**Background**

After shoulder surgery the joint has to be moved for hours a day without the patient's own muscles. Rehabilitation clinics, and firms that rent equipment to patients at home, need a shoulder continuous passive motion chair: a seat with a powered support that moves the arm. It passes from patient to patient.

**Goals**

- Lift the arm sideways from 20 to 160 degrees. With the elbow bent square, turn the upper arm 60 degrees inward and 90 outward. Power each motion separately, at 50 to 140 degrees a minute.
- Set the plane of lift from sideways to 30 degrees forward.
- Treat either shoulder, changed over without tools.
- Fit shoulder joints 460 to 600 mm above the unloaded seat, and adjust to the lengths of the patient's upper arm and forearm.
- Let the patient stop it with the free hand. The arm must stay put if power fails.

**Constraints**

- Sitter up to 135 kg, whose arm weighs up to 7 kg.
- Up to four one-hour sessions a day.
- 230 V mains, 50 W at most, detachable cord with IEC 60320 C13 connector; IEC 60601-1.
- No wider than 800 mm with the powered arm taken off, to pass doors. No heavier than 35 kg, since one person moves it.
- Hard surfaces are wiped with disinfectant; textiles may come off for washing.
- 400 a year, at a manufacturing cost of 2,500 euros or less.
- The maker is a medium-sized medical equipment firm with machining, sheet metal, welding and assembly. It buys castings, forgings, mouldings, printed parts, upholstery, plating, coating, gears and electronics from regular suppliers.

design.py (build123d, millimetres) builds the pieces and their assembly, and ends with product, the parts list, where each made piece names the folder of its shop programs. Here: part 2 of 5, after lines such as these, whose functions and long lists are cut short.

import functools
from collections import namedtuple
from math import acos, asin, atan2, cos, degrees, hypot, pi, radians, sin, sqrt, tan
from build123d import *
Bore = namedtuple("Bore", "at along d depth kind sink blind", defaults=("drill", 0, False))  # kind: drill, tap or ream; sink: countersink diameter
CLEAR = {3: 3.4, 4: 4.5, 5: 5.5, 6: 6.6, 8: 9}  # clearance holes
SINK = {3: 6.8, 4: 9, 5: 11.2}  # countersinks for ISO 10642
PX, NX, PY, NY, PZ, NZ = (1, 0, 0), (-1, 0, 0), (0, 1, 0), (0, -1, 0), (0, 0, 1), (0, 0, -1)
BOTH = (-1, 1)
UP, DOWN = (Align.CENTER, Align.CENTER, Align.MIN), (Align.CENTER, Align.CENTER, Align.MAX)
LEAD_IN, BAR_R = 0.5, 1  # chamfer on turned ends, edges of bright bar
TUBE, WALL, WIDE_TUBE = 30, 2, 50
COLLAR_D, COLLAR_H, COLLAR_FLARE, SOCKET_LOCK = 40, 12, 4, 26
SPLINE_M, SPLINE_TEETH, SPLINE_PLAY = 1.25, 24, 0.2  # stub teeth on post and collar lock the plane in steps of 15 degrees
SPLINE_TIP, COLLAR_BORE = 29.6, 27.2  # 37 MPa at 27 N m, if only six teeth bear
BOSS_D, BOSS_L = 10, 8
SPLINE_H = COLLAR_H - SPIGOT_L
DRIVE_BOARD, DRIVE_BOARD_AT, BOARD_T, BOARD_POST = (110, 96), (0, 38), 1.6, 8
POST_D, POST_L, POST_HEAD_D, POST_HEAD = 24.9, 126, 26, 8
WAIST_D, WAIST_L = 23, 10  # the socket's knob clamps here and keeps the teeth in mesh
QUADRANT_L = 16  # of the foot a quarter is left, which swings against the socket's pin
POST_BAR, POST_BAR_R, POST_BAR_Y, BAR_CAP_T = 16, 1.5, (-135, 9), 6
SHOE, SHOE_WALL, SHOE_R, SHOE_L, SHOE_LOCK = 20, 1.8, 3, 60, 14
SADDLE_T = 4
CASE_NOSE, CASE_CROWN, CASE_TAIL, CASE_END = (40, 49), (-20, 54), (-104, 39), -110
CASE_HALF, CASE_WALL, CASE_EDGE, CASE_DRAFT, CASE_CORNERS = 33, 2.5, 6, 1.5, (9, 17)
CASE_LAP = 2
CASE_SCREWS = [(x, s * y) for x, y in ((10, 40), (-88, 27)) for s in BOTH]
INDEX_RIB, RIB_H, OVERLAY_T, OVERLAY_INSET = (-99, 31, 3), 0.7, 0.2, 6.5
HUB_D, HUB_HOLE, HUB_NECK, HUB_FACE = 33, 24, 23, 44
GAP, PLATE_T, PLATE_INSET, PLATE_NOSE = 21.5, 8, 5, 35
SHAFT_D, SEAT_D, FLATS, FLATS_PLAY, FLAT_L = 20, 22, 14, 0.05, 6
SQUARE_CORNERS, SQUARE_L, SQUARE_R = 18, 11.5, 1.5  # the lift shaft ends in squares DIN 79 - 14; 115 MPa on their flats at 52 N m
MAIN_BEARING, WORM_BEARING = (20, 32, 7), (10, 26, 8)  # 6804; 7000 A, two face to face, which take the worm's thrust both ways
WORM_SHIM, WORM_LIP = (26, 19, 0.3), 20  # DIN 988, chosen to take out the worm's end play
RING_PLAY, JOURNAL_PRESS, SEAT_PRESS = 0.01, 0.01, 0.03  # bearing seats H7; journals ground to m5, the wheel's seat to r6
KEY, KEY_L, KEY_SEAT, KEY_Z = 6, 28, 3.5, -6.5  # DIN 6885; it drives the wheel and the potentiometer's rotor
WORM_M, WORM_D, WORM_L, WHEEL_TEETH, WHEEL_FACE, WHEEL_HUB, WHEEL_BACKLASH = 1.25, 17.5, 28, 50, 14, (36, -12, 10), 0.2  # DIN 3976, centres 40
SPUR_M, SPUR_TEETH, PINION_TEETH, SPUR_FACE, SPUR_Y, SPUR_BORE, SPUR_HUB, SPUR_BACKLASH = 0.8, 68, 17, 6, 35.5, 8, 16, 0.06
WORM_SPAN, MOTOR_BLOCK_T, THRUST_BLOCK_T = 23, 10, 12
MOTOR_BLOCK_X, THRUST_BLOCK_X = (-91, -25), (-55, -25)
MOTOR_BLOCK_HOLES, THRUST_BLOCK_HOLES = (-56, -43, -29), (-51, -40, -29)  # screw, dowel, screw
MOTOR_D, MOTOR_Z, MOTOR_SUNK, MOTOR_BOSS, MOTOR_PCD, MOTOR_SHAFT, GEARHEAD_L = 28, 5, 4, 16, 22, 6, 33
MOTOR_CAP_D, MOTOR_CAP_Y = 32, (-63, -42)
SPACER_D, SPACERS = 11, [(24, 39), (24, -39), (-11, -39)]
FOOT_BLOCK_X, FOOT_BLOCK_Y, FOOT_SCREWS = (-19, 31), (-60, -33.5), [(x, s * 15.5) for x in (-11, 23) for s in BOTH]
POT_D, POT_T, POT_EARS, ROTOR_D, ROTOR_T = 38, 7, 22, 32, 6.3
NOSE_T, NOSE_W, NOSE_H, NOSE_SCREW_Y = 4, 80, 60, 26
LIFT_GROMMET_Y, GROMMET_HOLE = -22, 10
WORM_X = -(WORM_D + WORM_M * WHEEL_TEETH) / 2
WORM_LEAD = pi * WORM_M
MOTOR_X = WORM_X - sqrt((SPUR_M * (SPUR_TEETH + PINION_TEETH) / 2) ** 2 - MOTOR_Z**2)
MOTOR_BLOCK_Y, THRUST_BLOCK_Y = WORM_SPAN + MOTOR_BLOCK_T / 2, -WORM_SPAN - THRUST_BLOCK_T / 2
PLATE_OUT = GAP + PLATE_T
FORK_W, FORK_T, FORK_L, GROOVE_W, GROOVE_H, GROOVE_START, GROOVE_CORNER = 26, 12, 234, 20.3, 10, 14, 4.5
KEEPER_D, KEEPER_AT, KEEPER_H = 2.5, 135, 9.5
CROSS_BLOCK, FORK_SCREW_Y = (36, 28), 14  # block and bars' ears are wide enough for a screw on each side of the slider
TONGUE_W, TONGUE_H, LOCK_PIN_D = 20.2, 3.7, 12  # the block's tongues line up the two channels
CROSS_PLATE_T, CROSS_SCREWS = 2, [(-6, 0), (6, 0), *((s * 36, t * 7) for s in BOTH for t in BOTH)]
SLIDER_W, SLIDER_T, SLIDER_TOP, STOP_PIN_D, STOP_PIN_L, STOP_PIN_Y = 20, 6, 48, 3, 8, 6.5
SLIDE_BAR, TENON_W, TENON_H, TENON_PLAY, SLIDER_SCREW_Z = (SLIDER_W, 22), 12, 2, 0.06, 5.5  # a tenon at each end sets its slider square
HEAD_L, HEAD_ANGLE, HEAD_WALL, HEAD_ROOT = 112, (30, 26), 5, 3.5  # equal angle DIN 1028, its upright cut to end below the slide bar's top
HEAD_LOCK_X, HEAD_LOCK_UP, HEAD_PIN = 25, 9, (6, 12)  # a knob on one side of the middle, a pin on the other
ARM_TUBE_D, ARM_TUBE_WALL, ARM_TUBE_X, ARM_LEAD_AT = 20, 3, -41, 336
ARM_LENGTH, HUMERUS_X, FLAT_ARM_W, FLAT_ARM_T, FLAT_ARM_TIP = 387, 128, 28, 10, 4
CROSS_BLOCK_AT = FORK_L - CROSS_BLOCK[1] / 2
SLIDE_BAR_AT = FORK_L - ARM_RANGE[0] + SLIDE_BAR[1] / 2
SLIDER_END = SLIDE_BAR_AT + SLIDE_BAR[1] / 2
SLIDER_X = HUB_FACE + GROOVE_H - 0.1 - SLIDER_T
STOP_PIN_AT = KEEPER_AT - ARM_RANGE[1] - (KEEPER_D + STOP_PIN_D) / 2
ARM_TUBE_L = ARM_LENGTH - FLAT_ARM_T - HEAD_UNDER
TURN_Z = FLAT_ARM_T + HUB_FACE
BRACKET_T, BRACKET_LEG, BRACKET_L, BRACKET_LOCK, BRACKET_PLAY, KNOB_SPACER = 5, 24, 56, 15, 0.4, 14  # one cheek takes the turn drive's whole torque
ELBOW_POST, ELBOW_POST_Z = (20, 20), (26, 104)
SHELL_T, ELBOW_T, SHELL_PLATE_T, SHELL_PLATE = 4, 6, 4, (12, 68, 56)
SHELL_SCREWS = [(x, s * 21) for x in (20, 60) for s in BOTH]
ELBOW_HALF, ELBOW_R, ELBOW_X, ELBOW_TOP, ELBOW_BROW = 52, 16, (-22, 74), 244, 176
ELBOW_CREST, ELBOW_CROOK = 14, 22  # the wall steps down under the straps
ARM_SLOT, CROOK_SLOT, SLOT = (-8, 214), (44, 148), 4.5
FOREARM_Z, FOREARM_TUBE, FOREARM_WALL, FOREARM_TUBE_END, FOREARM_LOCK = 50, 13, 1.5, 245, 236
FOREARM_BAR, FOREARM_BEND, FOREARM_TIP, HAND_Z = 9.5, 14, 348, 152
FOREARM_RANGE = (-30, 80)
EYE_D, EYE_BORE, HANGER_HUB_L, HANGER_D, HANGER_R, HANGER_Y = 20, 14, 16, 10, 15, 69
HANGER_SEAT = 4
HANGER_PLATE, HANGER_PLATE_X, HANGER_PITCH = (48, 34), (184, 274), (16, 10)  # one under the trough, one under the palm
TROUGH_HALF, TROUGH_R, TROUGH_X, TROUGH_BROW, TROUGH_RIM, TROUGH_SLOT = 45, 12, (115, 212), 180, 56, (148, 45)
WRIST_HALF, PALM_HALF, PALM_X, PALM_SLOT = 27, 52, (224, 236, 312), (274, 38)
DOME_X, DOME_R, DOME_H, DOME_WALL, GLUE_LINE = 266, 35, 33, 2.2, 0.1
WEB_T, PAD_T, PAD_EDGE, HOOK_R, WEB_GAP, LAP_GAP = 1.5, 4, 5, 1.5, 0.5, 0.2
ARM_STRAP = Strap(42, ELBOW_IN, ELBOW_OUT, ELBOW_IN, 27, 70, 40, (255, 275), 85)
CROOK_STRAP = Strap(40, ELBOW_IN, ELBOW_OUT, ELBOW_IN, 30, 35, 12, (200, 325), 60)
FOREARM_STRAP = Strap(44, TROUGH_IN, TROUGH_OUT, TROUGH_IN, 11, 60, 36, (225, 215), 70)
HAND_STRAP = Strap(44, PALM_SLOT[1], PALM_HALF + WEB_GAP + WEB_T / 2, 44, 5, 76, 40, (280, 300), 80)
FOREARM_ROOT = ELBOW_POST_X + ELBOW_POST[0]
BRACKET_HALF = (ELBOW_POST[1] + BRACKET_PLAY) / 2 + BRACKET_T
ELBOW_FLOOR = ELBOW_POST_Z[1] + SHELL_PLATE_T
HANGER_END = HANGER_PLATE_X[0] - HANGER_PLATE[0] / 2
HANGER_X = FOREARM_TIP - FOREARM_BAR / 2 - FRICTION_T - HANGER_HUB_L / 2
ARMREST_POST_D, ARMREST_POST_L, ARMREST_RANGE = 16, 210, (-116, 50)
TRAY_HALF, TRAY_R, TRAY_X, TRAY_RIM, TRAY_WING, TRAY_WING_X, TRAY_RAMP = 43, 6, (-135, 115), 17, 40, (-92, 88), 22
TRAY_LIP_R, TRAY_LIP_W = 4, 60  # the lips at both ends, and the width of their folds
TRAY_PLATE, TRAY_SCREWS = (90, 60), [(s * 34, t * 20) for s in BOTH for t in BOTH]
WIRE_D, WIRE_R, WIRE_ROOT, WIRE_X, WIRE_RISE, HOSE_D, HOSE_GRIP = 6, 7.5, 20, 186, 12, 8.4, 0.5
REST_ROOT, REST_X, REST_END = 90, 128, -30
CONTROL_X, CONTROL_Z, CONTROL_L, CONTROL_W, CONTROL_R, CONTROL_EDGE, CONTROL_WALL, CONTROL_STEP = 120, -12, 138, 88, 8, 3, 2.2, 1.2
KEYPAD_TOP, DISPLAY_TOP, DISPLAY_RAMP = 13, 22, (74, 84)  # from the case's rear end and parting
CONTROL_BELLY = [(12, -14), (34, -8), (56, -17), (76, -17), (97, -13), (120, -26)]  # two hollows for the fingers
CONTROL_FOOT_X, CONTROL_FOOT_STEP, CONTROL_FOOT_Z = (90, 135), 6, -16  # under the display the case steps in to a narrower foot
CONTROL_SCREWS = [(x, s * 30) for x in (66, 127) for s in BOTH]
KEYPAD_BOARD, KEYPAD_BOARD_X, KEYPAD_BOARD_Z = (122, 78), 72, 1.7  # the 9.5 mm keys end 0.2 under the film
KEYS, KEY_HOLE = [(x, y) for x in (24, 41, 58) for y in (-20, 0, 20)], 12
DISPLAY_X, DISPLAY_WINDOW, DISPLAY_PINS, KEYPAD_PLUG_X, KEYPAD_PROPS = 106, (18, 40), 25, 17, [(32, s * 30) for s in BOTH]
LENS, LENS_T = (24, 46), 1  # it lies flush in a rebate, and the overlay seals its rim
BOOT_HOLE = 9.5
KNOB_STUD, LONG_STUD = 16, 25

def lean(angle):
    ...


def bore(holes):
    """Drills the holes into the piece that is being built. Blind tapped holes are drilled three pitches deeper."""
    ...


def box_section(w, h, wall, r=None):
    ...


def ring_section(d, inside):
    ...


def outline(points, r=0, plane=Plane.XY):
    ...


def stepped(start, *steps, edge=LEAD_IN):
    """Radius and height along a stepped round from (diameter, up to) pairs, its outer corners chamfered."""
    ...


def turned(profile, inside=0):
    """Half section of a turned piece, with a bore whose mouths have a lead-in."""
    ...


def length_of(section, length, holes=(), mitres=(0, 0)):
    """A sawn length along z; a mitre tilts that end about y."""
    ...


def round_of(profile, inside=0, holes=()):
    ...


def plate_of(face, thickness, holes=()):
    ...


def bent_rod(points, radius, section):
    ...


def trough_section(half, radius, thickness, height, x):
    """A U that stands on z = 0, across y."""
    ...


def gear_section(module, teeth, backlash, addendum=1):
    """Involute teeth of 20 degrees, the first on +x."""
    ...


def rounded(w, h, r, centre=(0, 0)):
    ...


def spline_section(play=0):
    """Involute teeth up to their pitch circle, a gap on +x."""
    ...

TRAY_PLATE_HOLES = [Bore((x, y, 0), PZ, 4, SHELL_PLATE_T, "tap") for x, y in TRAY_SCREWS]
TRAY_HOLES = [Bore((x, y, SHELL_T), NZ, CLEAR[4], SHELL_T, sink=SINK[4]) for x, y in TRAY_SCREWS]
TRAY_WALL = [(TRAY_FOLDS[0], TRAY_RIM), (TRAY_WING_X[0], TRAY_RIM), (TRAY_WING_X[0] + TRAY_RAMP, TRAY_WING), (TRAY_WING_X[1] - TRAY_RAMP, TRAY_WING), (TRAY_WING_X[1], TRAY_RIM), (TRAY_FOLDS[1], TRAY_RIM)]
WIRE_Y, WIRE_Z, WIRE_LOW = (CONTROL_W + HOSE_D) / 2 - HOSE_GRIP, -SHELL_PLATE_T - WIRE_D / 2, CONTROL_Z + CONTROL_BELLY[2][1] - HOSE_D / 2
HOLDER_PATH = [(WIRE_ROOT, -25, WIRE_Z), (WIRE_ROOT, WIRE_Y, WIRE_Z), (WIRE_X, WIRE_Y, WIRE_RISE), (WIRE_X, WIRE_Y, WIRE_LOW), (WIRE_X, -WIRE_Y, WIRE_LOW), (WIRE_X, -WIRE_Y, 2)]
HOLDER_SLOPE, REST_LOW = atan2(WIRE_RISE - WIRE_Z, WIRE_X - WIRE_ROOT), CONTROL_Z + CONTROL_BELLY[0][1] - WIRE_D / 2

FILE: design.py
REST_PATH = [*((x, WIRE_Y, WIRE_Z + (x - WIRE_ROOT) * tan(HOLDER_SLOPE) - WIRE_D / cos(HOLDER_SLOPE)) for x in (REST_ROOT, REST_X)), (REST_X, WIRE_Y, REST_LOW), (REST_X, REST_END, REST_LOW)]


def make_armrest_post():
    return length_of(ring_section(ARMREST_POST_D, 0), ARMREST_POST_L)


def make_tray_plate():
    return plate_of(rounded(*TRAY_PLATE, 6), SHELL_PLATE_T, TRAY_PLATE_HOLES)


def wall_face(edge, r):
    """A trough's side: its top edge from rear to front with the corners rounded, closed below the floor."""
    with BuildSketch() as wall:
        Polygon((edge[0][0], -1), (edge[-1][0], -1), *edge[::-1], align=None)
        fillet(wall.vertices().filter_by(lambda v: v.Y > 0), r)
    return wall.sketch


def tray_wall():
    return wall_face(TRAY_WALL, 6)


def make_tray():
    """A trough with a lip folded up at each end; the corners stay open"""
    half, straight = (TRAY_X[1] - TRAY_X[0]) / 2, TRAY_RIM - SHELL_T - TRAY_LIP_R
    with BuildPart() as tray:
        extrude(trough_section(TRAY_HALF, TRAY_R, SHELL_T, TRAY_WING + 1, TRAY_X[0]), 2 * half, dir=PX)
        extrude(Plane.XZ * tray_wall(), TRAY_HALF + 1, both=True, mode=Mode.INTERSECT)
        extrude(Pos(sum(TRAY_X) / 2, 0, 0) * Rot(0, 0, 90) * trough_section(half, TRAY_LIP_R, SHELL_T, TRAY_RIM, 0), TRAY_LIP_W / 2, both=True)
        for x in (TRAY_X[0], TRAY_X[1] - SHELL_T):
            extrude(Plane.YZ.offset(x) * rounded(2 * TRAY_HALF, straight, 3, (0, TRAY_RIM - straight / 2)), SHELL_T, dir=PX)
        bore(TRAY_HOLES)
    return tray.part


def make_control_rest():
    return bent_rod(REST_PATH, WIRE_R, ring_section(WIRE_D, 0))


def make_control_holder():
    return bent_rod(HOLDER_PATH, WIRE_R, ring_section(WIRE_D, 0))


def control_side(top, inset, foot=False):
    with BuildSketch(Plane.XZ) as side:
        if top:
            Polygon((-9, -9), (CONTROL_L + 9, -9), (CONTROL_L + 9, DISPLAY_TOP), (DISPLAY_RAMP[1], DISPLAY_TOP), (DISPLAY_RAMP[0], KEYPAD_TOP), (-9, KEYPAD_TOP), align=None)
        else:
            with BuildLine():
                ThreePointArc(*CONTROL_BELLY[:3])
                Line(*CONTROL_BELLY[2:4])
                ThreePointArc(*CONTROL_BELLY[3:])
                Polyline(CONTROL_BELLY[-1], (CONTROL_L + 9, CONTROL_BELLY[-1][1]), (CONTROL_L + 9, 9), (-9, 9), (-9, CONTROL_BELLY[0][1]), CONTROL_BELLY[0])
            make_face()
            if not foot:
                with Locations((CONTROL_FOOT_X[0], CONTROL_FOOT_Z)):
                    Rectangle(CONTROL_L, 20, align=(Align.MIN, Align.MAX), mode=Mode.SUBTRACT)
        fillet(side.vertices().filter_by(lambda v: 0 < v.X < CONTROL_L), 5)
        if inset:
            offset(amount=-inset)
    return side.sketch


def control_block(top, inset, foot=False):
    edge, (rear, front) = inset + CONTROL_STEP * (not top), CONTROL_FOOT_X if foot else (0, CONTROL_L)
    with BuildPart() as block:
        extrude(rounded(front - rear - 2 * edge, CONTROL_W - 2 * (edge + CONTROL_FOOT_STEP * foot), CONTROL_R - edge, ((rear + front) / 2, 0)), 30 if top else -30, taper=1.5)
        extrude(control_side(top, inset, foot), CONTROL_W, both=True, mode=Mode.INTERSECT)
        across = block.edges().filter_by(lambda e: abs(e.center().Y) < 1 and rear + CONTROL_R < e.center().X < front - CONTROL_R)
        fillet(block.edges().filter_by(lambda e: min(abs(v.Z) for v in e.vertices()) > 1) - across, CONTROL_EDGE - inset)
    return block.part


@functools.cache
def control_body(top, inset):
    """Upper or lower half of the hand control, solid; with an inset, the room in it."""
    with BuildPart() as body:
        add(control_block(top, inset))
        if not top:
            add(control_block(top, inset, foot=True))
    return body.part


BOOT_BORE = [Bore((-1, 0, 0), PX, BOOT_HOLE, 6)]


def control_top_skin():
    with BuildPart() as skin:
        add(control_body(True, 0))
        extrude(Plane.XY.offset(DISPLAY_TOP - LENS_T) * rounded(LENS[0] + 0.4, LENS[1] + 0.4, 3.2, (DISPLAY_X, 0)), 2 * LENS_T, taper=-3, mode=Mode.SUBTRACT)
    return skin.part


def make_control_top():
    board = KEYPAD_BOARD_Z + BOARD_T
    with BuildPart() as case:
        add(control_top_skin())
        add(control_body(True, CONTROL_WALL), mode=Mode.SUBTRACT)
        for x, y in CONTROL_SCREWS:  # screw bosses
            tall = (KEYPAD_TOP if x < DISPLAY_RAMP[0] else DISPLAY_TOP) - CONTROL_WALL - board
            with Locations((x, y, board)):
                Cone(2.9, 3.1, tall + 0.5, align=UP)
                Cone(1.2, 1.05, tall, align=UP, mode=Mode.SUBTRACT)
        bore([Bore((x, y, KEYPAD_TOP), NZ, KEY_HOLE, CONTROL_WALL + 0.1) for x, y in KEYS] + BOOT_BORE)
        extrude(Plane.XY.offset(DISPLAY_TOP) * rounded(*DISPLAY_WINDOW, 2, (DISPLAY_X, 0)), -CONTROL_WALL - 0.1, mode=Mode.SUBTRACT)
    return case.part


def control_wells():
    """The screws' wells in the underside."""
    return [Pos(x, y, -30) * Solid.make_cone(3.6, 3, 30 + KEYPAD_BOARD_Z - CONTROL_WALL) for x, y in CONTROL_SCREWS]


def make_control_bottom():
    with BuildPart() as case:
        add(control_body(False, 0))
        add(control_body(False, CONTROL_WALL), mode=Mode.SUBTRACT)
        for x, y in CONTROL_SCREWS:  # pillars that clamp the board
            floor = CONTROL_BELLY[2 if x < DISPLAY_RAMP[0] else -1][1] + 1
            with Locations((x, y, floor)):
                Cone(5.1, 4.6, KEYPAD_BOARD_Z - floor, align=UP)
        with Locations(*[(x, y, KEYPAD_BOARD_Z) for x, y in KEYPAD_PROPS]):  # props under the keys
            Cone(1.3, 1.1, KEYPAD_BOARD_Z - CONTROL_BELLY[1][1] - 1, align=DOWN)
        add(control_wells(), mode=Mode.SUBTRACT)
        bore([Bore((x, y, KEYPAD_BOARD_Z), NZ, 3.2, 4) for x, y in CONTROL_SCREWS] + BOOT_BORE)
    return case.part


def make_keypad_board():
    return plate_of(rounded(*KEYPAD_BOARD, 5), BOARD_T, [Bore((x - KEYPAD_BOARD_X, y, 0), PZ, 3.2, BOARD_T) for x, y in CONTROL_SCREWS])


def make_keypad_overlay():
    return plate_of(rounded(DISPLAY_RAMP[0] - 8, CONTROL_W - 10, 4, (DISPLAY_RAMP[0] / 2 + 1, 0)), OVERLAY_T)


def make_display_lens():
    return plate_of(rounded(*LENS, 3), LENS_T)


def make_display_overlay():
    with BuildPart() as film:
        extrude(rounded(CONTROL_L - DISPLAY_RAMP[1] - 10, CONTROL_W - 14, 4, ((CONTROL_L + DISPLAY_RAMP[1]) / 2 - 2, 0)), OVERLAY_T)
        extrude(rounded(*DISPLAY_WINDOW, 2, (DISPLAY_X, 0)), OVERLAY_T, mode=Mode.SUBTRACT)
    return film.part


# ---------------------------------------------------------------- post and shoulder slide
POST_BAR_HOLES = [Bore((0, 0, 0), PZ, 5, 12, "tap", blind=True)]
BAR_CAP_HOLES = [Bore((0, 0, BAR_CAP_T), NZ, CLEAR[5], BAR_CAP_T, sink=SINK[5])]
SHOE_HOLES = [Bore((0, -SHOE / 2, SHOE_LOCK), PY, BOSS_D + 0.1, SHOE_WALL + 1)]
SHOE_X = -SHOE_L / 2
SHOE_Y = FOOT_BLOCK_Y[0] - SADDLE_T - SHOE / 2


def post_profile(spline=SPLINE_TIP):
    return stepped(-POST_L, (POST_D, -SPLINE_H), (spline, 0), (POST_HEAD_D, POST_HEAD))


def make_post():
    with BuildPart() as post:
        revolve(turned(post_profile()), Axis.Z)
        extrude(Plane.XY.offset(-SOCKET_LOCK) * ring_section(COLLAR_D, WAIST_D), WAIST_L / 2, both=True, mode=Mode.SUBTRACT)
        with BuildSketch():
            Circle(COLLAR_D / 2)
            add(spline_section(SPLINE_PLAY), mode=Mode.SUBTRACT)
        extrude(amount=-SPLINE_H, mode=Mode.SUBTRACT)
        with Locations((-POST_D / 2, 0, -POST_L), (0, -POST_D / 2, -POST_L)):
            Box(POST_D, POST_D, QUADRANT_L, align=UP, mode=Mode.SUBTRACT)
    return post.part


def make_post_bar():
    return length_of(rounded(POST_BAR, POST_BAR, POST_BAR_R), POST_BAR_Y[1] - POST_BAR_Y[0], POST_BAR_HOLES)


def make_bar_cap():
    """Keeps the shoe on the bar."""
    return plate_of(rounded(SHOE, SHOE, SHOE_R), BAR_CAP_T, BAR_CAP_HOLES)


def make_shoulder_shoe():
    return length_of(box_section(SHOE, SHOE, SHOE_WALL, SHOE_R), SHOE_L, SHOE_HOLES)


def make_saddle_plate():
    face = rounded(FOOT_BLOCK_X[1] - FOOT_BLOCK_X[0] + 4, 2 * GAP + 3, 4, (sum(FOOT_BLOCK_X) / 2, 0))
    return plate_of(face, SADDLE_T, [Bore((x, z, 0), PZ, CLEAR[5], SADDLE_T) for x, z in FOOT_SCREWS])


# ---------------------------------------------------------------- the two drives
def case_face(inset=0):
    """The shield outline of both motor housings."""
    flip = lambda p: (p[0], -p[1])
    side = (CASE_NOSE, CASE_CROWN, CASE_TAIL)
    arcs = [Edge.make_three_point_arc(*points) for points in (side, map(flip, side), (CASE_TAIL, (CASE_END, 0), flip(CASE_TAIL)))]
    with BuildSketch() as shield:
        with Locations((CASE_NOSE[0] - inset, 0)):
            Rectangle(200, 200, align=(Align.MAX, Align.CENTER))
        for arc in arcs:
            with Locations(arc.arc_center):
                Circle(arc.radius - inset, mode=Mode.INTERSECT)
        fillet(shield.vertices().group_by(Axis.X)[-1], CASE_CORNERS[0] - inset)
        fillet(shield.vertices().group_by(Axis.X)[0], CASE_CORNERS[1] - inset)
    return shield.sketch


@functools.cache
def case_body(inset):
    """Half a housing, solid; with an inset, the room in it."""
    with BuildPart() as body:
        extrude(case_face(inset), CASE_HALF - inset, dir=PZ, taper=CASE_DRAFT)
        fillet(body.edges().group_by(Axis.Z)[-1], CASE_EDGE - inset)
        if not inset:  # index rib, level with the output shaft
            with BuildSketch(Plane.XY.offset(CASE_HALF)):
                with Locations((sum(INDEX_RIB[:2]) / 2, 0)):
                    SlotOverall(INDEX_RIB[1] - INDEX_RIB[0], INDEX_RIB[2])
                Circle(HUB_D / 2 + 0.5, mode=Mode.SUBTRACT)
            extrude(amount=RIB_H)
    return body.part


def notch(plane, middle, half, depth, reach):
    """An opening in a cover's rim, with draft."""
    flank = depth * lean(3)
    return Solid.extrude(outline([(middle - half - flank, -4), (middle + half + flank, -4), (middle + half, depth), (middle - half, depth)], plane=plane), plane.z_dir * reach)


def cover_of(lift, front):
    """A moulded half housing. The rear half is turned over about x, and its rim laps inside the front half's."""
    s = 1 if front else -1
    with BuildPart() as cover:
        add(case_body(0))
        add(case_body(CASE_WALL), mode=Mode.SUBTRACT)
        if front:
            extrude(case_face(CASE_WALL / 2), CASE_LAP + 0.2, dir=PZ, mode=Mode.SUBTRACT)
        else:
            extrude(Face(case_face(CASE_WALL / 2 + 0.15).wire(), [case_face(CASE_WALL).wire()]), CASE_LAP, dir=NZ)
        with Locations(*[(x, y, PLATE_OUT) for x, y in CASE_SCREWS]):
            Cylinder(3.5, CASE_HALF - CASE_WALL - PLATE_OUT + 0.1, align=UP)
        bore([Bore((x, y, CASE_HALF), NZ, CLEAR[3], 5) for x, y in CASE_SCREWS])
        if lift or front:
            bore([Bore((0, 0, CASE_HALF), NZ, HUB_HOLE, 5)])
        if lift:
            under = Plane((0, 0 if front else 60, 0), x_dir=PX, z_dir=NY)
            add(notch(under, sum(FOOT_BLOCK_X) / 2, (FOOT_BLOCK_X[1] - FOOT_BLOCK_X[0]) / 2 + 0.3, GAP + 0.4, 60), mode=Mode.SUBTRACT)
            with BuildSketch(under):
                with Locations((MOTOR_X, s * MOTOR_Z)):
                    Circle(MOTOR_CAP_D / 2 + 0.3)
                if front:
                    add(outline([(MOTOR_X + t * (MOTOR_CAP_D / 2 + w), z) for t, w, z in ((-1, 0.8, -4), (1, 0.8, -4), (1, 0.28, MOTOR_Z + 0.8), (-1, 0.28, MOTOR_Z + 0.8))]))
            extrude(amount=60, mode=Mode.SUBTRACT)
        else:
            add(notch(Plane.YZ.offset(PLATE_NOSE - 1.5), 0, NOSE_W / 2 + 0.3, CASE_HALF - CASE_WALL - 0.2, 10), mode=Mode.SUBTRACT)
        with BuildSketch(Plane.YZ.offset(CASE_NOSE[0] - 5 if lift else CASE_END - 1)):  # the lead's grommet
            with Locations((s * LIFT_GROMMET_Y if lift else 0, 0)):
                Circle(GROMMET_HOLE / 2)
                Rectangle(GROMMET_HOLE, 4, align=(Align.CENTER, Align.MAX))
        extrude(amount=6, mode=Mode.SUBTRACT)
    return cover.part


def make_lift_front_cover():
    return cover_of(True, True)


def make_lift_rear_cover():
    return cover_of(True, False)


def make_turn_front_cover():
    return cover_of(False, True)


def make_turn_rear_cover():
    return cover_of(False, False)


def make_face_overlay():
    with BuildPart() as film:
        with BuildSketch():
            add(case_face(OVERLAY_INSET))
            Circle(HUB_D / 2 + 0.3, mode=Mode.SUBTRACT)
            with Locations((sum(INDEX_RIB[:2]) / 2, 0)):
                SlotOverall(INDEX_RIB[1] - INDEX_RIB[0] + 0.4, INDEX_RIB[2] + 0.4, mode=Mode.SUBTRACT)
            with Locations(*CASE_SCREWS):
                Circle(3.1, mode=Mode.SUBTRACT)
        extrude(amount=OVERLAY_T)
    return film.part


BLOCK_SCREWS = [(x, y) for places, y in ((MOTOR_BLOCK_HOLES, MOTOR_BLOCK_Y), (THRUST_BLOCK_HOLES, THRUST_BLOCK_Y)) for x in places[::2]]
BLOCK_DOWELS = [(MOTOR_BLOCK_HOLES[1], MOTOR_BLOCK_Y), (THRUST_BLOCK_HOLES[1], THRUST_BLOCK_Y)]
PLATE_LIP = 27
SIDE_PLATE_BORES = [Bore((0, 0, 0), PZ, MAIN_BEARING[1] + RING_PLAY, MAIN_BEARING[2]), Bore((0, 0, 0), PZ, PLATE_LIP, PLATE_T)]


def side_plate_face():
    with BuildSketch() as plate:
        add(case_face(PLATE_INSET))
        add(rounded(50, 30, 8, (-59, 0)), mode=Mode.SUBTRACT)
        add(rounded(46, 30, 3, (WORM_X - 2, SPUR_Y - 1.2 + 15)), mode=Mode.SUBTRACT)
    return plate.sketch


def side_plate_holes(s):
    """The plate's inner face is z = 0."""
    return [
        *(Bore((x, s * y, PLATE_T), NZ, CLEAR[4], PLATE_T, sink=SINK[4]) for x, y in BLOCK_SCREWS),
        *(Bore((x, s * y, PLATE_T), NZ, CLEAR[5], PLATE_T, sink=SINK[5]) for x, y in SPACERS),
        *(Bore((x, s * y, 0), PZ, 3, PLATE_T, "ream") for x, y in BLOCK_DOWELS),
        *(Bore((x, y, 0), PZ, 3, PLATE_T, "tap") for x, y in [*CASE_SCREWS, (0, POT_EARS), (0, -POT_EARS)]),
        *(Bore((PLATE_NOSE, t * NOSE_SCREW_Y, PLATE_T / 2), NX, 4, 9, "tap", blind=True) for t in BOTH),
    ]


def side_plate_of(s):
    with BuildPart() as plate:
        extrude(side_plate_face() if s > 0 else side_plate_face().mirror(Plane.XZ), PLATE_T, dir=PZ)
        bore(SIDE_PLATE_BORES + side_plate_holes(s))
    return plate.part


def make_front_side_plate():
    return side_plate_of(1)


def make_rear_side_plate():
    return side_plate_of(-1)


def block_holes(places, z):
    """A screw, a dowel and a screw in each side of a block, whose y runs across the housing."""
    return [Bore((x, s * GAP, z), (0, -s, 0), *((3, 6.5, "ream") if k == 1 else (4, 9.5, "tap")), blind=True) for s in BOTH for k, x in enumerate(places)]


MOTOR_SCREWS = [(MOTOR_X + MOTOR_PCD / 2 * cos(radians(a)), -MOTOR_Z + MOTOR_PCD / 2 * sin(radians(a))) for a in range(45, 360, 90)]
MOTOR_BLOCK_BORES = [
    Bore((WORM_X, 0, 0), PZ, WORM_BEARING[1] + RING_PLAY, WORM_BEARING[2]), Bore((WORM_X, 0, 0), PZ, WORM_LIP, MOTOR_BLOCK_T),
    Bore((MOTOR_X, -MOTOR_Z, 0), PZ, MOTOR_D + 0.4, MOTOR_SUNK), Bore((MOTOR_X, -MOTOR_Z, MOTOR_SUNK), PZ, MOTOR_BOSS + 0.05, MOTOR_BLOCK_T - MOTOR_SUNK),
]
MOTOR_BLOCK_DRILLED = [*(Bore((x, y, 0), PZ, CLEAR[3], MOTOR_BLOCK_T) for x, y in MOTOR_SCREWS), *block_holes(MOTOR_BLOCK_HOLES, MOTOR_BLOCK_T / 2)]
THRUST_BLOCK_BORES = [Bore((WORM_X, 0, 0), NZ, WORM_BEARING[1] + RING_PLAY, WORM_BEARING[2] + WORM_SHIM[2]), Bore((WORM_X, 0, 0), NZ, WORM_LIP, THRUST_BLOCK_T)]
THRUST_BLOCK_DRILLED = block_holes(THRUST_BLOCK_HOLES, -THRUST_BLOCK_T / 2)
FOOT_BLOCK_DRILLED = [
    *(Bore((x, s * GAP, y), (0, -s, 0), 5, 9, "tap", blind=True) for x, y in SPACERS[1:] for s in BOTH),
    *(Bore((x, z, FOOT_BLOCK_Y[0]), PZ, 5, 10, "tap", blind=True) for x, z in FOOT_SCREWS),
]


def block_of(span, low, high, holes):
    with BuildPart() as block:
        with Locations((sum(span) / 2, 0, low)):
            Box(span[1] - span[0], 2 * GAP, high - low, align=UP)
        bore(holes)
    return block.part


def make_motor_block():
    return block_of(MOTOR_BLOCK_X, 0, MOTOR_BLOCK_T, MOTOR_BLOCK_BORES + MOTOR_BLOCK_DRILLED)


def make_thrust_block():
    return block_of(THRUST_BLOCK_X, -THRUST_BLOCK_T, 0, THRUST_BLOCK_BORES + THRUST_BLOCK_DRILLED)


def make_foot_block():
    return block_of(FOOT_BLOCK_X, *FOOT_BLOCK_Y, FOOT_BLOCK_DRILLED)


PLATE_SPACER = stepped(-GAP, (SPACER_D, GAP))
PLATE_SPACER_HOLES = [Bore((0, 0, s * GAP), (0, 0, -s), 5, 9, "tap", blind=True) for s in BOTH]


def make_plate_spacer():
    return round_of(PLATE_SPACER, holes=PLATE_SPACER_HOLES)


WORM_ROOT, WORM_TIP, WORM_END = WORM_D - 2.5 * WORM_M, WORM_D + 2 * WORM_M, SPUR_Y + 2 * SPUR_FACE
WORM_JOURNAL, WORM_NECK = WORM_BEARING[0] + JOURNAL_PRESS, 14
WORM_BLANK = stepped(
    -WORM_SPAN - WORM_BEARING[2], (WORM_JOURNAL, -WORM_SPAN), (WORM_NECK, -WORM_L / 2), (WORM_TIP, WORM_L / 2), (WORM_NECK, WORM_SPAN), (WORM_JOURNAL, SPUR_Y), (SPUR_BORE - 0.02, WORM_END), edge=0.3,
)
WORM_HOLES = [Bore((SPUR_BORE / 2, 0, WORM_END - SPUR_FACE / 2), NX, 3, SPUR_BORE)]
WORM_TOOL_TIP = WORM_LEAD / 2 - 2.5 * WORM_M * lean(20)


def make_worm():
    """Single start, right hand. At its lead angle of 4.1 degrees friction bears most of the load, but once run in it may slip, so it needs a brake behind it."""
    mouth = WORM_TOOL_TIP / 2 + (2.25 * WORM_M + 0.2) * lean(20)
    groove = outline([(WORM_ROOT / 2, -WORM_TOOL_TIP / 2), (WORM_TIP / 2 + 0.2, -mouth), (WORM_TIP / 2 + 0.2, mouth), (WORM_ROOT / 2, WORM_TOOL_TIP / 2)], plane=Plane.XZ)
    turn = Solid.sweep(groove, Wire([Edge.make_helix(WORM_LEAD, WORM_LEAD, WORM_D / 2)]), is_frenet=True)
    with BuildPart() as worm:
        revolve(turned(WORM_BLANK).rotate(Axis.Z, 100), Axis.Z)
        for k in range(-5, 5):
            add(Pos(0, 0, k * WORM_LEAD) * turn, mode=Mode.SUBTRACT)
        bore(WORM_HOLES)
    return worm.part


WHEEL_R_PITCH, WHEEL_OUTSIDE, WHEEL_THROAT = WORM_M * WHEEL_TEETH / 2, WORM_M * (WHEEL_TEETH + 3), WORM_D / 2 - WORM_M
HOB_TIP, KEYWAY_TO = WORM_D / 2 + 1.25 * WORM_M, SEAT_D / 2 + 2.8


def tooth_gap(z):
    """What the worm's thread cuts from the wheel at height z, as the two roll on each other."""
    near, far = WORM_D / 2 - 1.75 * WORM_M, sqrt(HOB_TIP**2 - z**2)

    def flank(s, u):
        r = hypot(u, z)
        y = WORM_M / 2 * atan2(-z, u) + s * (WORM_LEAD / 4 + WHEEL_BACKLASH / 2 + (WORM_D / 2 - r) * lean(20))
        contact = (WORM_D / 2 - u) / (WORM_M / 2 * z / r**2 - s * lean(20) * u / r)
        return Vector(WORM_X + u, contact, z).rotate(Axis.Z, degrees((contact - y) / WHEEL_R_PITCH))

    left, right = ([flank(s, near + (far - near) * k / 4) for k in range(5)] for s in BOTH)
    return Face(Wire([Edge.make_spline(left), Edge.make_line(left[-1], right[-1]), Edge.make_spline(right[::-1]), Edge.make_line(right[0], left[0])]))


@functools.cache
def make_worm_wheel():
    """A stock wheel for that worm. Its throat wraps the worm, so the teeth bear along lines: 410 MPa at 50 N m by DIN 3996."""
    gap = Solid.make_loft([tooth_gap((WHEEL_FACE + 0.4) * k / 6).wire() for k in range(-3, 4)])
    with BuildPart() as wheel:
        revolve(turned(stepped(WHEEL_HUB[1], (WHEEL_HUB[0], -WHEEL_FACE / 2), (WHEEL_OUTSIDE, WHEEL_FACE / 2), WHEEL_HUB[::2], edge=0), SEAT_D), Axis.Z)
        Torus(-WORM_X, WHEEL_THROAT, mode=Mode.SUBTRACT)
        with PolarLocations(0, WHEEL_TEETH, start_angle=180 / WHEEL_TEETH):
            add(gap, mode=Mode.SUBTRACT)
        Box(KEYWAY_TO, KEY, 40, align=(Align.MIN, Align.CENTER, Align.CENTER), mode=Mode.SUBTRACT)
    return wheel.part


SPUR_BLANK = stepped(0, (SPUR_M * (SPUR_TEETH + 2), SPUR_FACE), (SPUR_HUB, 2 * SPUR_FACE), edge=0)

SPUR_HOLES = [Bore((0, 0, 2 * SPUR_FACE), NZ, SPUR_BORE, 2 * SPUR_FACE, "ream"), Bore((SPUR_HUB / 2, 0, 1.5 * SPUR_FACE), NX, 3, SPUR_HUB)]
PINION_HUB = 11.4
PINION_BLANK = stepped(-SPUR_FACE, (PINION_HUB, 0), (SPUR_M * (PINION_TEETH + 2), SPUR_FACE), edge=0)
PINION_HOLES = [Bore((0, 0, SPUR_FACE), NZ, MOTOR_SHAFT + 0.02, 2 * SPUR_FACE, "ream"), Bore((PINION_HUB / 2, 0, -SPUR_FACE / 2), NX, 3, PINION_HUB / 2, "tap")]


def make_spur_gear():
    with BuildPart() as gear:
        extrude(gear_section(SPUR_M, SPUR_TEETH, SPUR_BACKLASH), SPUR_FACE)
        Cylinder(SPUR_HUB / 2, 2 * SPUR_FACE, align=UP)
        bore(SPUR_HOLES)
    return gear.part


def make_pinion():
    with BuildPart() as gear:
        extrude(gear_section(SPUR_M, PINION_TEETH, SPUR_BACKLASH), SPUR_FACE)
        Cylinder(PINION_HUB / 2, SPUR_FACE, align=DOWN)
        bore(PINION_HOLES)
    return gear.part


LIFT_END = HUB_FACE + SQUARE_L  # each fork bar is drawn against its square's shoulder
TURN_END, FLATS_FROM = HUB_FACE + FLAT_L, HUB_FACE - 0.3  # the flat arm is drawn against the shaft's end, clear of the flats' shoulders


def shaft_profile(through_shaft):
    journal = SHAFT_D + JOURNAL_PRESS
    middle = (journal, -GAP), (SEAT_D + SEAT_PRESS, WHEEL_HUB[2]), (26, GAP - 2), (HUB_NECK, GAP)
    if through_shaft:
        return stepped(-LIFT_END, (SQUARE_CORNERS, -HUB_FACE), *middle, (journal, HUB_FACE), (SQUARE_CORNERS, LIFT_END))
    return stepped(-PLATE_OUT + 1, *middle, (journal, TURN_END))


def shaft_holes(through_shaft):
    ends = [(6, s, LIFT_END) for s in (1, -1)] if through_shaft else [(8, 1, TURN_END)]
    return [Bore((0, 0, s * end), (0, 0, -s), d, 14, "tap", blind=True) for d, s, end in ends]


def shaft_of(through_shaft):
    with BuildPart() as shaft:
        revolve(turned(shaft_profile(through_shaft)), Axis.Z)
        for s in BOTH if through_shaft else [1]:
            with BuildSketch(Plane.XY.offset(s * (HUB_FACE if through_shaft else FLATS_FROM))):  # driving square or flats
                Circle(SEAT_D / 2)
                Rectangle(FLATS, FLATS if through_shaft else 2 * SEAT_D, mode=Mode.SUBTRACT)
            extrude(amount=s * SQUARE_L, mode=Mode.SUBTRACT)
        with BuildSketch(Plane.YZ.offset(SEAT_D / 2 - KEY_SEAT)):
            with Locations((0, KEY_Z)):
                SlotOverall(KEY_L, KEY, rotation=90)
        extrude(amount=KEY, mode=Mode.SUBTRACT)
        bore(shaft_holes(through_shaft))
    return shaft.part


def make_lift_shaft():
    return shaft_of(True)


def make_turn_shaft():
    return shaft_of(False)


HUB_COLLAR = stepped(PLATE_OUT - 1, (HUB_NECK, CASE_HALF + 0.4), (HUB_D, CASE_HALF + 4), (27, HUB_FACE))
MOTOR_CAP = stepped(0, (MOTOR_CAP_D, MOTOR_CAP_Y[1] - MOTOR_CAP_Y[0]), edge=1)
MOTOR_CAP_BORE = Bore((0, 0, MOTOR_CAP[-1][1]), NZ, MOTOR_D - 0.1, MOTOR_CAP[-1][1] - 3)


def make_hub_collar():
    return round_of(HUB_COLLAR, SHAFT_D + 0.1)


def make_motor_cap():
    return round_of(MOTOR_CAP, holes=[MOTOR_CAP_BORE])


# ---------------------------------------------------------------- fork and upper arm slide
SQUARE_PILOT, KEEPER_HOLE = Bore((0, 0, FORK_T), NZ, FLATS, FORK_T), Bore((KEEPER_AT, FORK_W / 2, KEEPER_H), NY, KEEPER_D, FORK_W)
EAR_HOLES = [Bore((CROSS_BLOCK_AT, s * FORK_SCREW_Y, FORK_T), NZ, CLEAR[4], FORK_T) for s in BOTH]
CROSS_BLOCK_END = HUB_FACE + TONGUE_H
LOCK_BORES = [Bore((0, 0, s * CROSS_BLOCK_END), (0, 0, -s), LOCK_PIN_D + 0.2, CROSS_BLOCK_END) for s in BOTH]
BLOCK_END_HOLES = [[Bore((t * FORK_SCREW_Y, 0, s * HUB_FACE), (0, 0, -s), 4, 9.5, "tap", blind=True) for t in BOTH] for s in BOTH]
CROSS_BLOCK_HOLES = [
    *(Bore((CROSS_BLOCK[0] / 2, y, x), NX, 3, 5.5, "tap", blind=True) for x, y in CROSS_SCREWS),
    Bore((-CROSS_BLOCK[0] / 2, 0, 0), PX, 6, (CROSS_BLOCK[0] - LOCK_PIN_D) / 2 + 1, "tap"),
]
CROSS_PLATE_HOLES = [Bore((x, y, CROSS_PLATE_T), NZ, CLEAR[3], CROSS_PLATE_T, sink=SINK[3]) for x, y in CROSS_SCREWS]
LOCK_CONE, LOCK_AT = 20, 5  # the knob's M6 stud wedges two blunt cones apart by up to 0.8 each, from this far off their axis
LOCK_PIN = [*((r, round(3 + (r - LOCK_AT) * lean(LOCK_CONE), 1)) for r in (0.5, LOCK_PIN_D / 2)), *stepped(0, (LOCK_PIN_D, SLIDER_X))[2:]]
SLIDER_L = SLIDER_END - SLIDER_TOP
STOP_PIN_HOLE = Bore((STOP_PIN_Y, -SLIDER_T / 2, STOP_PIN_AT - SLIDER_TOP), PY, STOP_PIN_D, SLIDER_T, "ream")
SLIDER_HOLES = [Bore((0, -SLIDER_T / 2, SLIDE_BAR_AT - SLIDER_TOP + s * SLIDER_SCREW_Z), PY, CLEAR[5], SLIDER_T) for s in BOTH]
SLIDE_BAR_END = SLIDER_X + TENON_H - 0.1  # the sliders bear on the tenons' shoulders
TENON_HOLES = [[Bore((0, t * SLIDER_SCREW_Z, s * SLIDE_BAR_END), (0, 0, -s), 5, 13.5, "tap", blind=True) for t in BOTH] for s in BOTH]
HEAD_PIN_IN, HEAD_LOCK_Y = HEAD_PIN[1] - HEAD_WALL + 0.5, HEAD_LOCK_UP - SLIDE_BAR[1] / 2
SLIDE_BAR_HOLES = [  # each takes the head's pin from one face and its knob from the other, so the arm changes sides without a tool
    hole for s in BOTH for hole in (
        Bore((-s * SLIDE_BAR[0] / 2, HEAD_LOCK_Y, s * HEAD_LOCK_X), (s, 0, 0), HEAD_PIN[0] + 0.1, HEAD_PIN_IN),
        Bore((s * SLIDE_BAR[0] / 2, HEAD_LOCK_Y, s * HEAD_LOCK_X), (-s, 0, 0), 6, SLIDE_BAR[0] - HEAD_PIN_IN, "tap"))
]
ARM_HEAD_HOLES = [Bore((0, HEAD_WALL + HEAD_LOCK_UP, HEAD_L / 2 + s * HEAD_LOCK_X), PX, d, HEAD_WALL + 1, kind) for s, d, kind in ((-1, CLEAR[6], "drill"), (1, HEAD_PIN[0], "ream"))]
FLAT_ARM_HOLES = [Bore((0, 0, FLAT_ARM_T), NZ, CLEAR[8], FLAT_ARM_T), Bore((ARM_TUBE_X - HUMERUS_X, 0, FLAT_ARM_T), NZ, 5, FLAT_ARM_T)]  # the shaft's screw, the tube's vent


def fork_face():
    ear, flare = FORK_L - CROSS_BLOCK[1], (CROSS_BLOCK[0] - FORK_W) / 2
    side = [(0, FORK_W / 2), (ear - 2 * flare, FORK_W / 2), (ear, CROSS_BLOCK[0] / 2), (FORK_L, CROSS_BLOCK[0] / 2)]
    with BuildSketch() as bar:
        Polygon(*[(x, -y) for x, y in side], *side[::-1], align=None)
        fillet(bar.vertices().filter_by(lambda v: 0 < v.X < FORK_L), 8)
        fillet(bar.vertices().group_by(Axis.X)[-1], 2 * BAR_R)
        Circle(FORK_W / 2)
    return bar.sketch


def fork_groove():
    return rounded(FORK_L, GROOVE_W, GROOVE_CORNER, (GROOVE_START + FORK_L / 2, 0))


def make_fork_bar():
    """A channel for the slider, with a closed eye for the shaft's square."""
    with BuildPart() as bar:
        extrude(fork_face(), FORK_T)
        extrude(Plane.XY.offset(FORK_T) * fork_groove(), -GROOVE_H, mode=Mode.SUBTRACT)
        extrude(rounded(FLATS + FLATS_PLAY, FLATS + FLATS_PLAY, SQUARE_R), FORK_T, mode=Mode.SUBTRACT)
        bore([KEEPER_HOLE, *EAR_HOLES])
    return bar.part


def tenoned(section, shoulder, end, width, holes):
    """A bar along z with a tenon of that width, across x, at both ends."""
    with BuildPart() as bar:
        extrude(section, end, both=True)
        with Locations(*[(s * (width + TUBE) / 2, 0, t * (shoulder + TUBE / 2)) for s in BOTH for t in BOTH]):
            Box(TUBE, TUBE, TUBE, mode=Mode.SUBTRACT)
        bore(holes)
    return bar.part


def make_cross_block():
    return tenoned(rounded(*CROSS_BLOCK, BAR_R), HUB_FACE, CROSS_BLOCK_END, TONGUE_W, [*LOCK_BORES, *BLOCK_END_HOLES[0], *BLOCK_END_HOLES[1], *CROSS_BLOCK_HOLES])


def make_cross_plate():
    return plate_of(rounded(2 * (HUB_FACE + FORK_T), CROSS_BLOCK[1], 2), CROSS_PLATE_T, CROSS_PLATE_HOLES)


def make_lock_pin():
    return round_of(LOCK_PIN)


def slider_groove():
    """For the slide bar's tenon, in the slider's inner face; it is open at the lower end."""
    reach = SLIDE_BAR[1] + GROOVE_CORNER
    return Plane.XZ.offset(SLIDER_T / 2) * rounded(TENON_W + TENON_PLAY, 2 * reach, GROOVE_CORNER, (0, SLIDER_L))


def make_slider():
    """Its lower corners clear the root of the arm head."""
    with BuildPart() as slider:
        extrude(rounded(SLIDER_W, SLIDER_T, BAR_R / 2), SLIDER_L)
        for s in BOTH:
            corner = [(s * (SLIDER_W / 2 - HEAD_ROOT), SLIDER_L), (s * SLIDER_W / 2, SLIDER_L), (s * SLIDER_W / 2, SLIDER_L - HEAD_ROOT)]
            extrude(outline(corner, plane=Plane.XZ), SLIDER_T, both=True, mode=Mode.SUBTRACT)
        extrude(slider_groove(), TENON_H, dir=PY, mode=Mode.SUBTRACT)
        bore([STOP_PIN_HOLE, *SLIDER_HOLES])
    return slider.part


def make_slide_bar():
    """Its lower edges clear the root of the arm head, which goes on either side."""
    with BuildSketch() as section:
        Rectangle(*SLIDE_BAR)
        chamfer(section.vertices().group_by(Axis.Y)[0], HEAD_ROOT)
        fillet(section.vertices().group_by(Axis.Y)[-1], BAR_R)
    return tenoned(section.sketch, SLIDER_X, SLIDE_BAR_END, TENON_W, [*TENON_HOLES[0], *TENON_HOLES[1], *SLIDE_BAR_HOLES])


def make_arm_head():
    # The rolled angle's root radius is left out
    angle = [(0, 0), (HEAD_ANGLE[0], 0), (HEAD_ANGLE[0], HEAD_WALL), (HEAD_WALL, HEAD_WALL), (HEAD_WALL, HEAD_ANGLE[1]), (0, HEAD_ANGLE[1])]
    return length_of(outline(angle), HEAD_L, ARM_HEAD_HOLES)


def make_arm_tube():
    return length_of(ring_section(ARM_TUBE_D, ARM_TUBE_D - 2 * ARM_TUBE_WALL), ARM_TUBE_L)


def flats_face():
    """The pocket that fits the turn shaft's end both ways."""
    return rounded(SHAFT_D + FLATS_PLAY, FLATS + FLATS_PLAY, 2.5)


def flat_arm_face():
    reach = HUMERUS_X - ARM_TUBE_X
    with BuildSketch() as arm:
        with Locations(((FLAT_ARM_TIP - reach) / 2, 0)):
            SlotCenterToCenter(reach + FLAT_ARM_TIP, FLAT_ARM_W)
    return arm.sketch


def make_flat_arm():
    """An M8 screw, at 20 N m, draws the pocket's floor against the shaft's end."""
    with BuildPart() as arm:
        extrude(flat_arm_face(), FLAT_ARM_T)
        extrude(Plane.XY.offset(FLAT_ARM_T) * flats_face(), -FLAT_L, mode=Mode.SUBTRACT)
        bore(FLAT_ARM_HOLES)
    return arm.part


# ---------------------------------------------------------------- elbow and forearm splint
NOSE_SCREWS = [(s * NOSE_SCREW_Y, t * (GAP + PLATE_T / 2)) for s in BOTH for t in BOTH]
ELBOW_POST_HOLES = [Bore((BRACKET_LOCK - BRACKET_T - ELBOW_POST[0] / 2, -ELBOW_POST[1] / 2, TURN_Z - ELBOW_POST_Z[0]), PY, 6, ELBOW_POST[1], "tap")]
SHELL_PLATE_HOLES = [Bore((x, y, 0), PZ, 4, SHELL_PLATE_T, "tap") for x, y in SHELL_SCREWS]
ELBOW_SHELL_HOLES = [Bore((x, y, ELBOW_T), NZ, CLEAR[4], ELBOW_T, sink=SINK[4]) for x, y in SHELL_SCREWS]
ELBOW_WALL = [(x, z - ELBOW_FLOOR) for x, z in ((ELBOW_X[0], ELBOW_TOP), (ELBOW_CREST, ELBOW_TOP), (ELBOW_CROOK, ELBOW_BROW), (ELBOW_X[1], ELBOW_BROW))]
FOREARM_TUBE_HOLES = [Bore((FOREARM_TUBE / 2, 0, FOREARM_LOCK - FOREARM_ROOT), NX, CLEAR[6], FOREARM_WALL + 1)]
FOREARM_PATH = [(FOREARM_ROOT - FOREARM_RANGE[0], 0, 0), (FOREARM_TIP, 0, 0), (FOREARM_TIP, 0, HAND_Z - FOREARM_Z - EYE_D / 2)]
HANGER_EYE, HANGER_HUB = stepped(0, (EYE_D, FOREARM_BAR)), stepped(0, (EYE_D, HANGER_HUB_L), (EYE_BORE - 0.15, HANGER_HUB_L + FOREARM_BAR))
HANGER_HUB_HOLES = [Bore((0, 0, HANGER_HUB[-1][1]), NZ, 6, KNOB_STUD - 1, "tap", blind=True), Bore((EYE_D / 2, 0, HANGER_HUB_L / 2), NX, HANGER_D + 0.1, HANGER_SEAT, blind=True)]
HANGER_PATH = [(HANGER_X, EYE_D / 2 - HANGER_SEAT, 0), (HANGER_X, HANGER_Y, 0), (HANGER_END, HANGER_Y, 0)]
HANGER_PLATE_HOLES = [Bore((s * HANGER_PITCH[0], t * HANGER_PITCH[1], 0), PZ, 4, SHELL_PLATE_T, "tap") for s in BOTH for t in BOTH]
HANGER_SCREWS = [(x + hole.at[0], hole.at[1]) for x in HANGER_PLATE_X for hole in HANGER_PLATE_HOLES]
FOREARM_SHELL_HOLES = [Bore((x, y, SHELL_T), NZ, CLEAR[4], SHELL_T, sink=SINK[4]) for x, y in HANGER_SCREWS]
BRACKET_HOLES = [Bore((0, BRACKET_HALF, BRACKET_LOCK), NY, CLEAR[6], 2 * BRACKET_HALF)]


NOSE_PLATE_HOLES = [Bore((u, v, 0), PZ, CLEAR[4], NOSE_T) for u, v in NOSE_SCREWS]


def make_nose_plate():
    return plate_of(rounded(NOSE_W, NOSE_H, 3), NOSE_T, NOSE_PLATE_HOLES)


def make_elbow_bracket():
    with BuildPart() as bracket:
        extrude(trough_section(BRACKET_HALF, BRACKET_T, BRACKET_T, BRACKET_LEG, -BRACKET_L / 2), BRACKET_L, dir=PX)
        bore(BRACKET_HOLES)
    return bracket.part


def make_elbow_post():
    return length_of(rounded(*ELBOW_POST, BRACKET_T), ELBOW_POST_Z[1] - ELBOW_POST_Z[0], ELBOW_POST_HOLES)


def make_shell_plate():
    return plate_of(rounded(SHELL_PLATE[1] - SHELL_PLATE[0], SHELL_PLATE[2], 5, (sum(SHELL_PLATE[:2]) / 2, 0)), SHELL_PLATE_T, SHELL_PLATE_HOLES)


def strap_slot(centre, strap, straps=1, turn=0):
    with BuildSketch() as slot:
        with Locations(centre):
            SlotOverall(strap.width + straps * SLOT - 1.5, straps * SLOT, rotation=turn)
    return slot.sketch


def elbow_wall():
    with BuildSketch() as wall:
        add(wall_face(ELBOW_WALL, 8))
        add(strap_slot((ARM_SLOT[0], ARM_SLOT[1] - ELBOW_FLOOR), ARM_STRAP, straps=2, turn=90), mode=Mode.SUBTRACT)
        add(strap_slot((CROOK_SLOT[0], CROOK_SLOT[1] - ELBOW_FLOOR), CROOK_STRAP), mode=Mode.SUBTRACT)
    return wall.sketch


def make_elbow_shell():
    with BuildPart() as shell:
        extrude(trough_section(ELBOW_HALF, ELBOW_R, ELBOW_T, ELBOW_TOP, ELBOW_X[0]), ELBOW_X[1] - ELBOW_X[0], dir=PX)
        extrude(Plane.XZ * elbow_wall(), ELBOW_HALF + 1, both=True, mode=Mode.INTERSECT)
        bore(ELBOW_SHELL_HOLES)
    return shell.part


def make_forearm_tube():
    return length_of(box_section(FOREARM_TUBE, FOREARM_TUBE, FOREARM_WALL, 2 * BAR_R), FOREARM_TUBE_END - FOREARM_ROOT, FOREARM_TUBE_HOLES)


def make_forearm_bar():
    return bent_rod(FOREARM_PATH, FOREARM_BEND, rounded(FOREARM_BAR, FOREARM_BAR, BAR_R))


def make_hanger_eye():
    return round_of(HANGER_EYE, EYE_BORE)


def make_hanger_hub():
    return round_of(HANGER_HUB, holes=HANGER_HUB_HOLES)


def make_hanger_rod():
    return bent_rod(HANGER_PATH, HANGER_R, ring_section(HANGER_D, 0))


def make_hanger_plate():
    return plate_of(rounded(*HANGER_PLATE, 5), SHELL_PLATE_T, HANGER_PLATE_HOLES)


def trough_wall():
    with BuildSketch() as wall:
        add(wall_face([(TROUGH_X[0], TROUGH_RIM), (TROUGH_BROW, TROUGH_RIM), (TROUGH_X[1], TROUGH_R + SHELL_T + 3)], 6))
        add(strap_slot(TROUGH_SLOT, FOREARM_STRAP), mode=Mode.SUBTRACT)
    return wall.sketch


def palm_face():
    side = [(TROUGH_X[1] - 10, WRIST_HALF), (PALM_X[0], WRIST_HALF), (PALM_X[1], PALM_HALF), (PALM_X[2], PALM_HALF)]
    with BuildSketch() as palm:
        Polygon(*[(x, -y) for x, y in side], *side[::-1], align=None)
        fillet(palm.vertices().filter_by(lambda v: v.X > TROUGH_X[1]), 8)
        for s in BOTH:
            add(strap_slot((PALM_SLOT[0], s * PALM_SLOT[1]), HAND_STRAP), mode=Mode.SUBTRACT)
    return palm.sketch


def make_forearm_shell():
    with BuildPart() as shell:
        extrude(trough_section(TROUGH_HALF, TROUGH_R, SHELL_T, TROUGH_RIM + 1, TROUGH_X[0]), TROUGH_X[1] - TROUGH_X[0], dir=PX)
        extrude(Plane.XZ * trough_wall(), TROUGH_HALF + 1, both=True, mode=Mode.INTERSECT)
        extrude(palm_face(), SHELL_T, dir=PZ)
        bore(FOREARM_SHELL_HOLES)
    return shell.part


def make_palm_dome():
    with BuildPart() as dome:
        with Locations((0, 0, DOME_H - DOME_R)):
            Sphere(DOME_R)
            Sphere(DOME_R - DOME_WALL, mode=Mode.SUBTRACT)
        split(bisect_by=Plane.XY, keep=Keep.TOP)
    return dome.part


def taut_line(length, *bends):
    """So much of a line that is drawn taut round circles (y, z, r) in turn; r is positive where it bends to the left."""
    edges = []
    for (y0, z0, r0), (y1, z1, r1) in zip(bends, bends[1:]):
        heading = atan2(z1 - z0, y1 - y0) - asin((r1 - r0) / hypot(y1 - y0, z1 - z0))
        right = Vector(0, sin(heading), -cos(heading))
        run = Edge.make_line(Vector(0, y0, z0) + right * r0, Vector(0, y1, z1) + right * r1)
        edges += [Edge.make_tangent_arc(edges[-1] @ 1, edges[-1] % 1, run @ 0), run] if edges else [run]
    line = []
    for edge in edges:
        line += [edge if edge.length <= length else edge.trim(0, length / edge.length)] if length > 0 else []
        length -= edge.length
    return line


def webbing_lines(strap):
    """The webbing's middle from the top of the span, down through the slot at z = 0 and back over the rim: to -y with the under tail, to +y with the over tail."""
    hook, lap, (y, z) = HOOK_R + WEB_T / 2, WEB_T + LAP_GAP, (strap.bulge - strap.radius, strap.height - strap.radius)
    lines = []
    for s, layer, length in zip(BOTH, (1, 2), strap.tails):
        fold = [(strap.slot + hook, hook, hook), (strap.edge - hook, hook, hook), (strap.edge - hook, strap.rim, hook)]
        tail = [(y, z, strap.radius + layer * lap), (-y, z, strap.radius + layer * lap), (hook - strap.edge, strap.rim, hook + (layer - 1) * lap), (-strap.edge - lap, -length, 0)]
        lines.append(taut_line(length, *[(s * u, v, s * r) for u, v, r in ((0, strap.height, 0), (y, z, -strap.radius), *fold, *tail)]))
    return lines
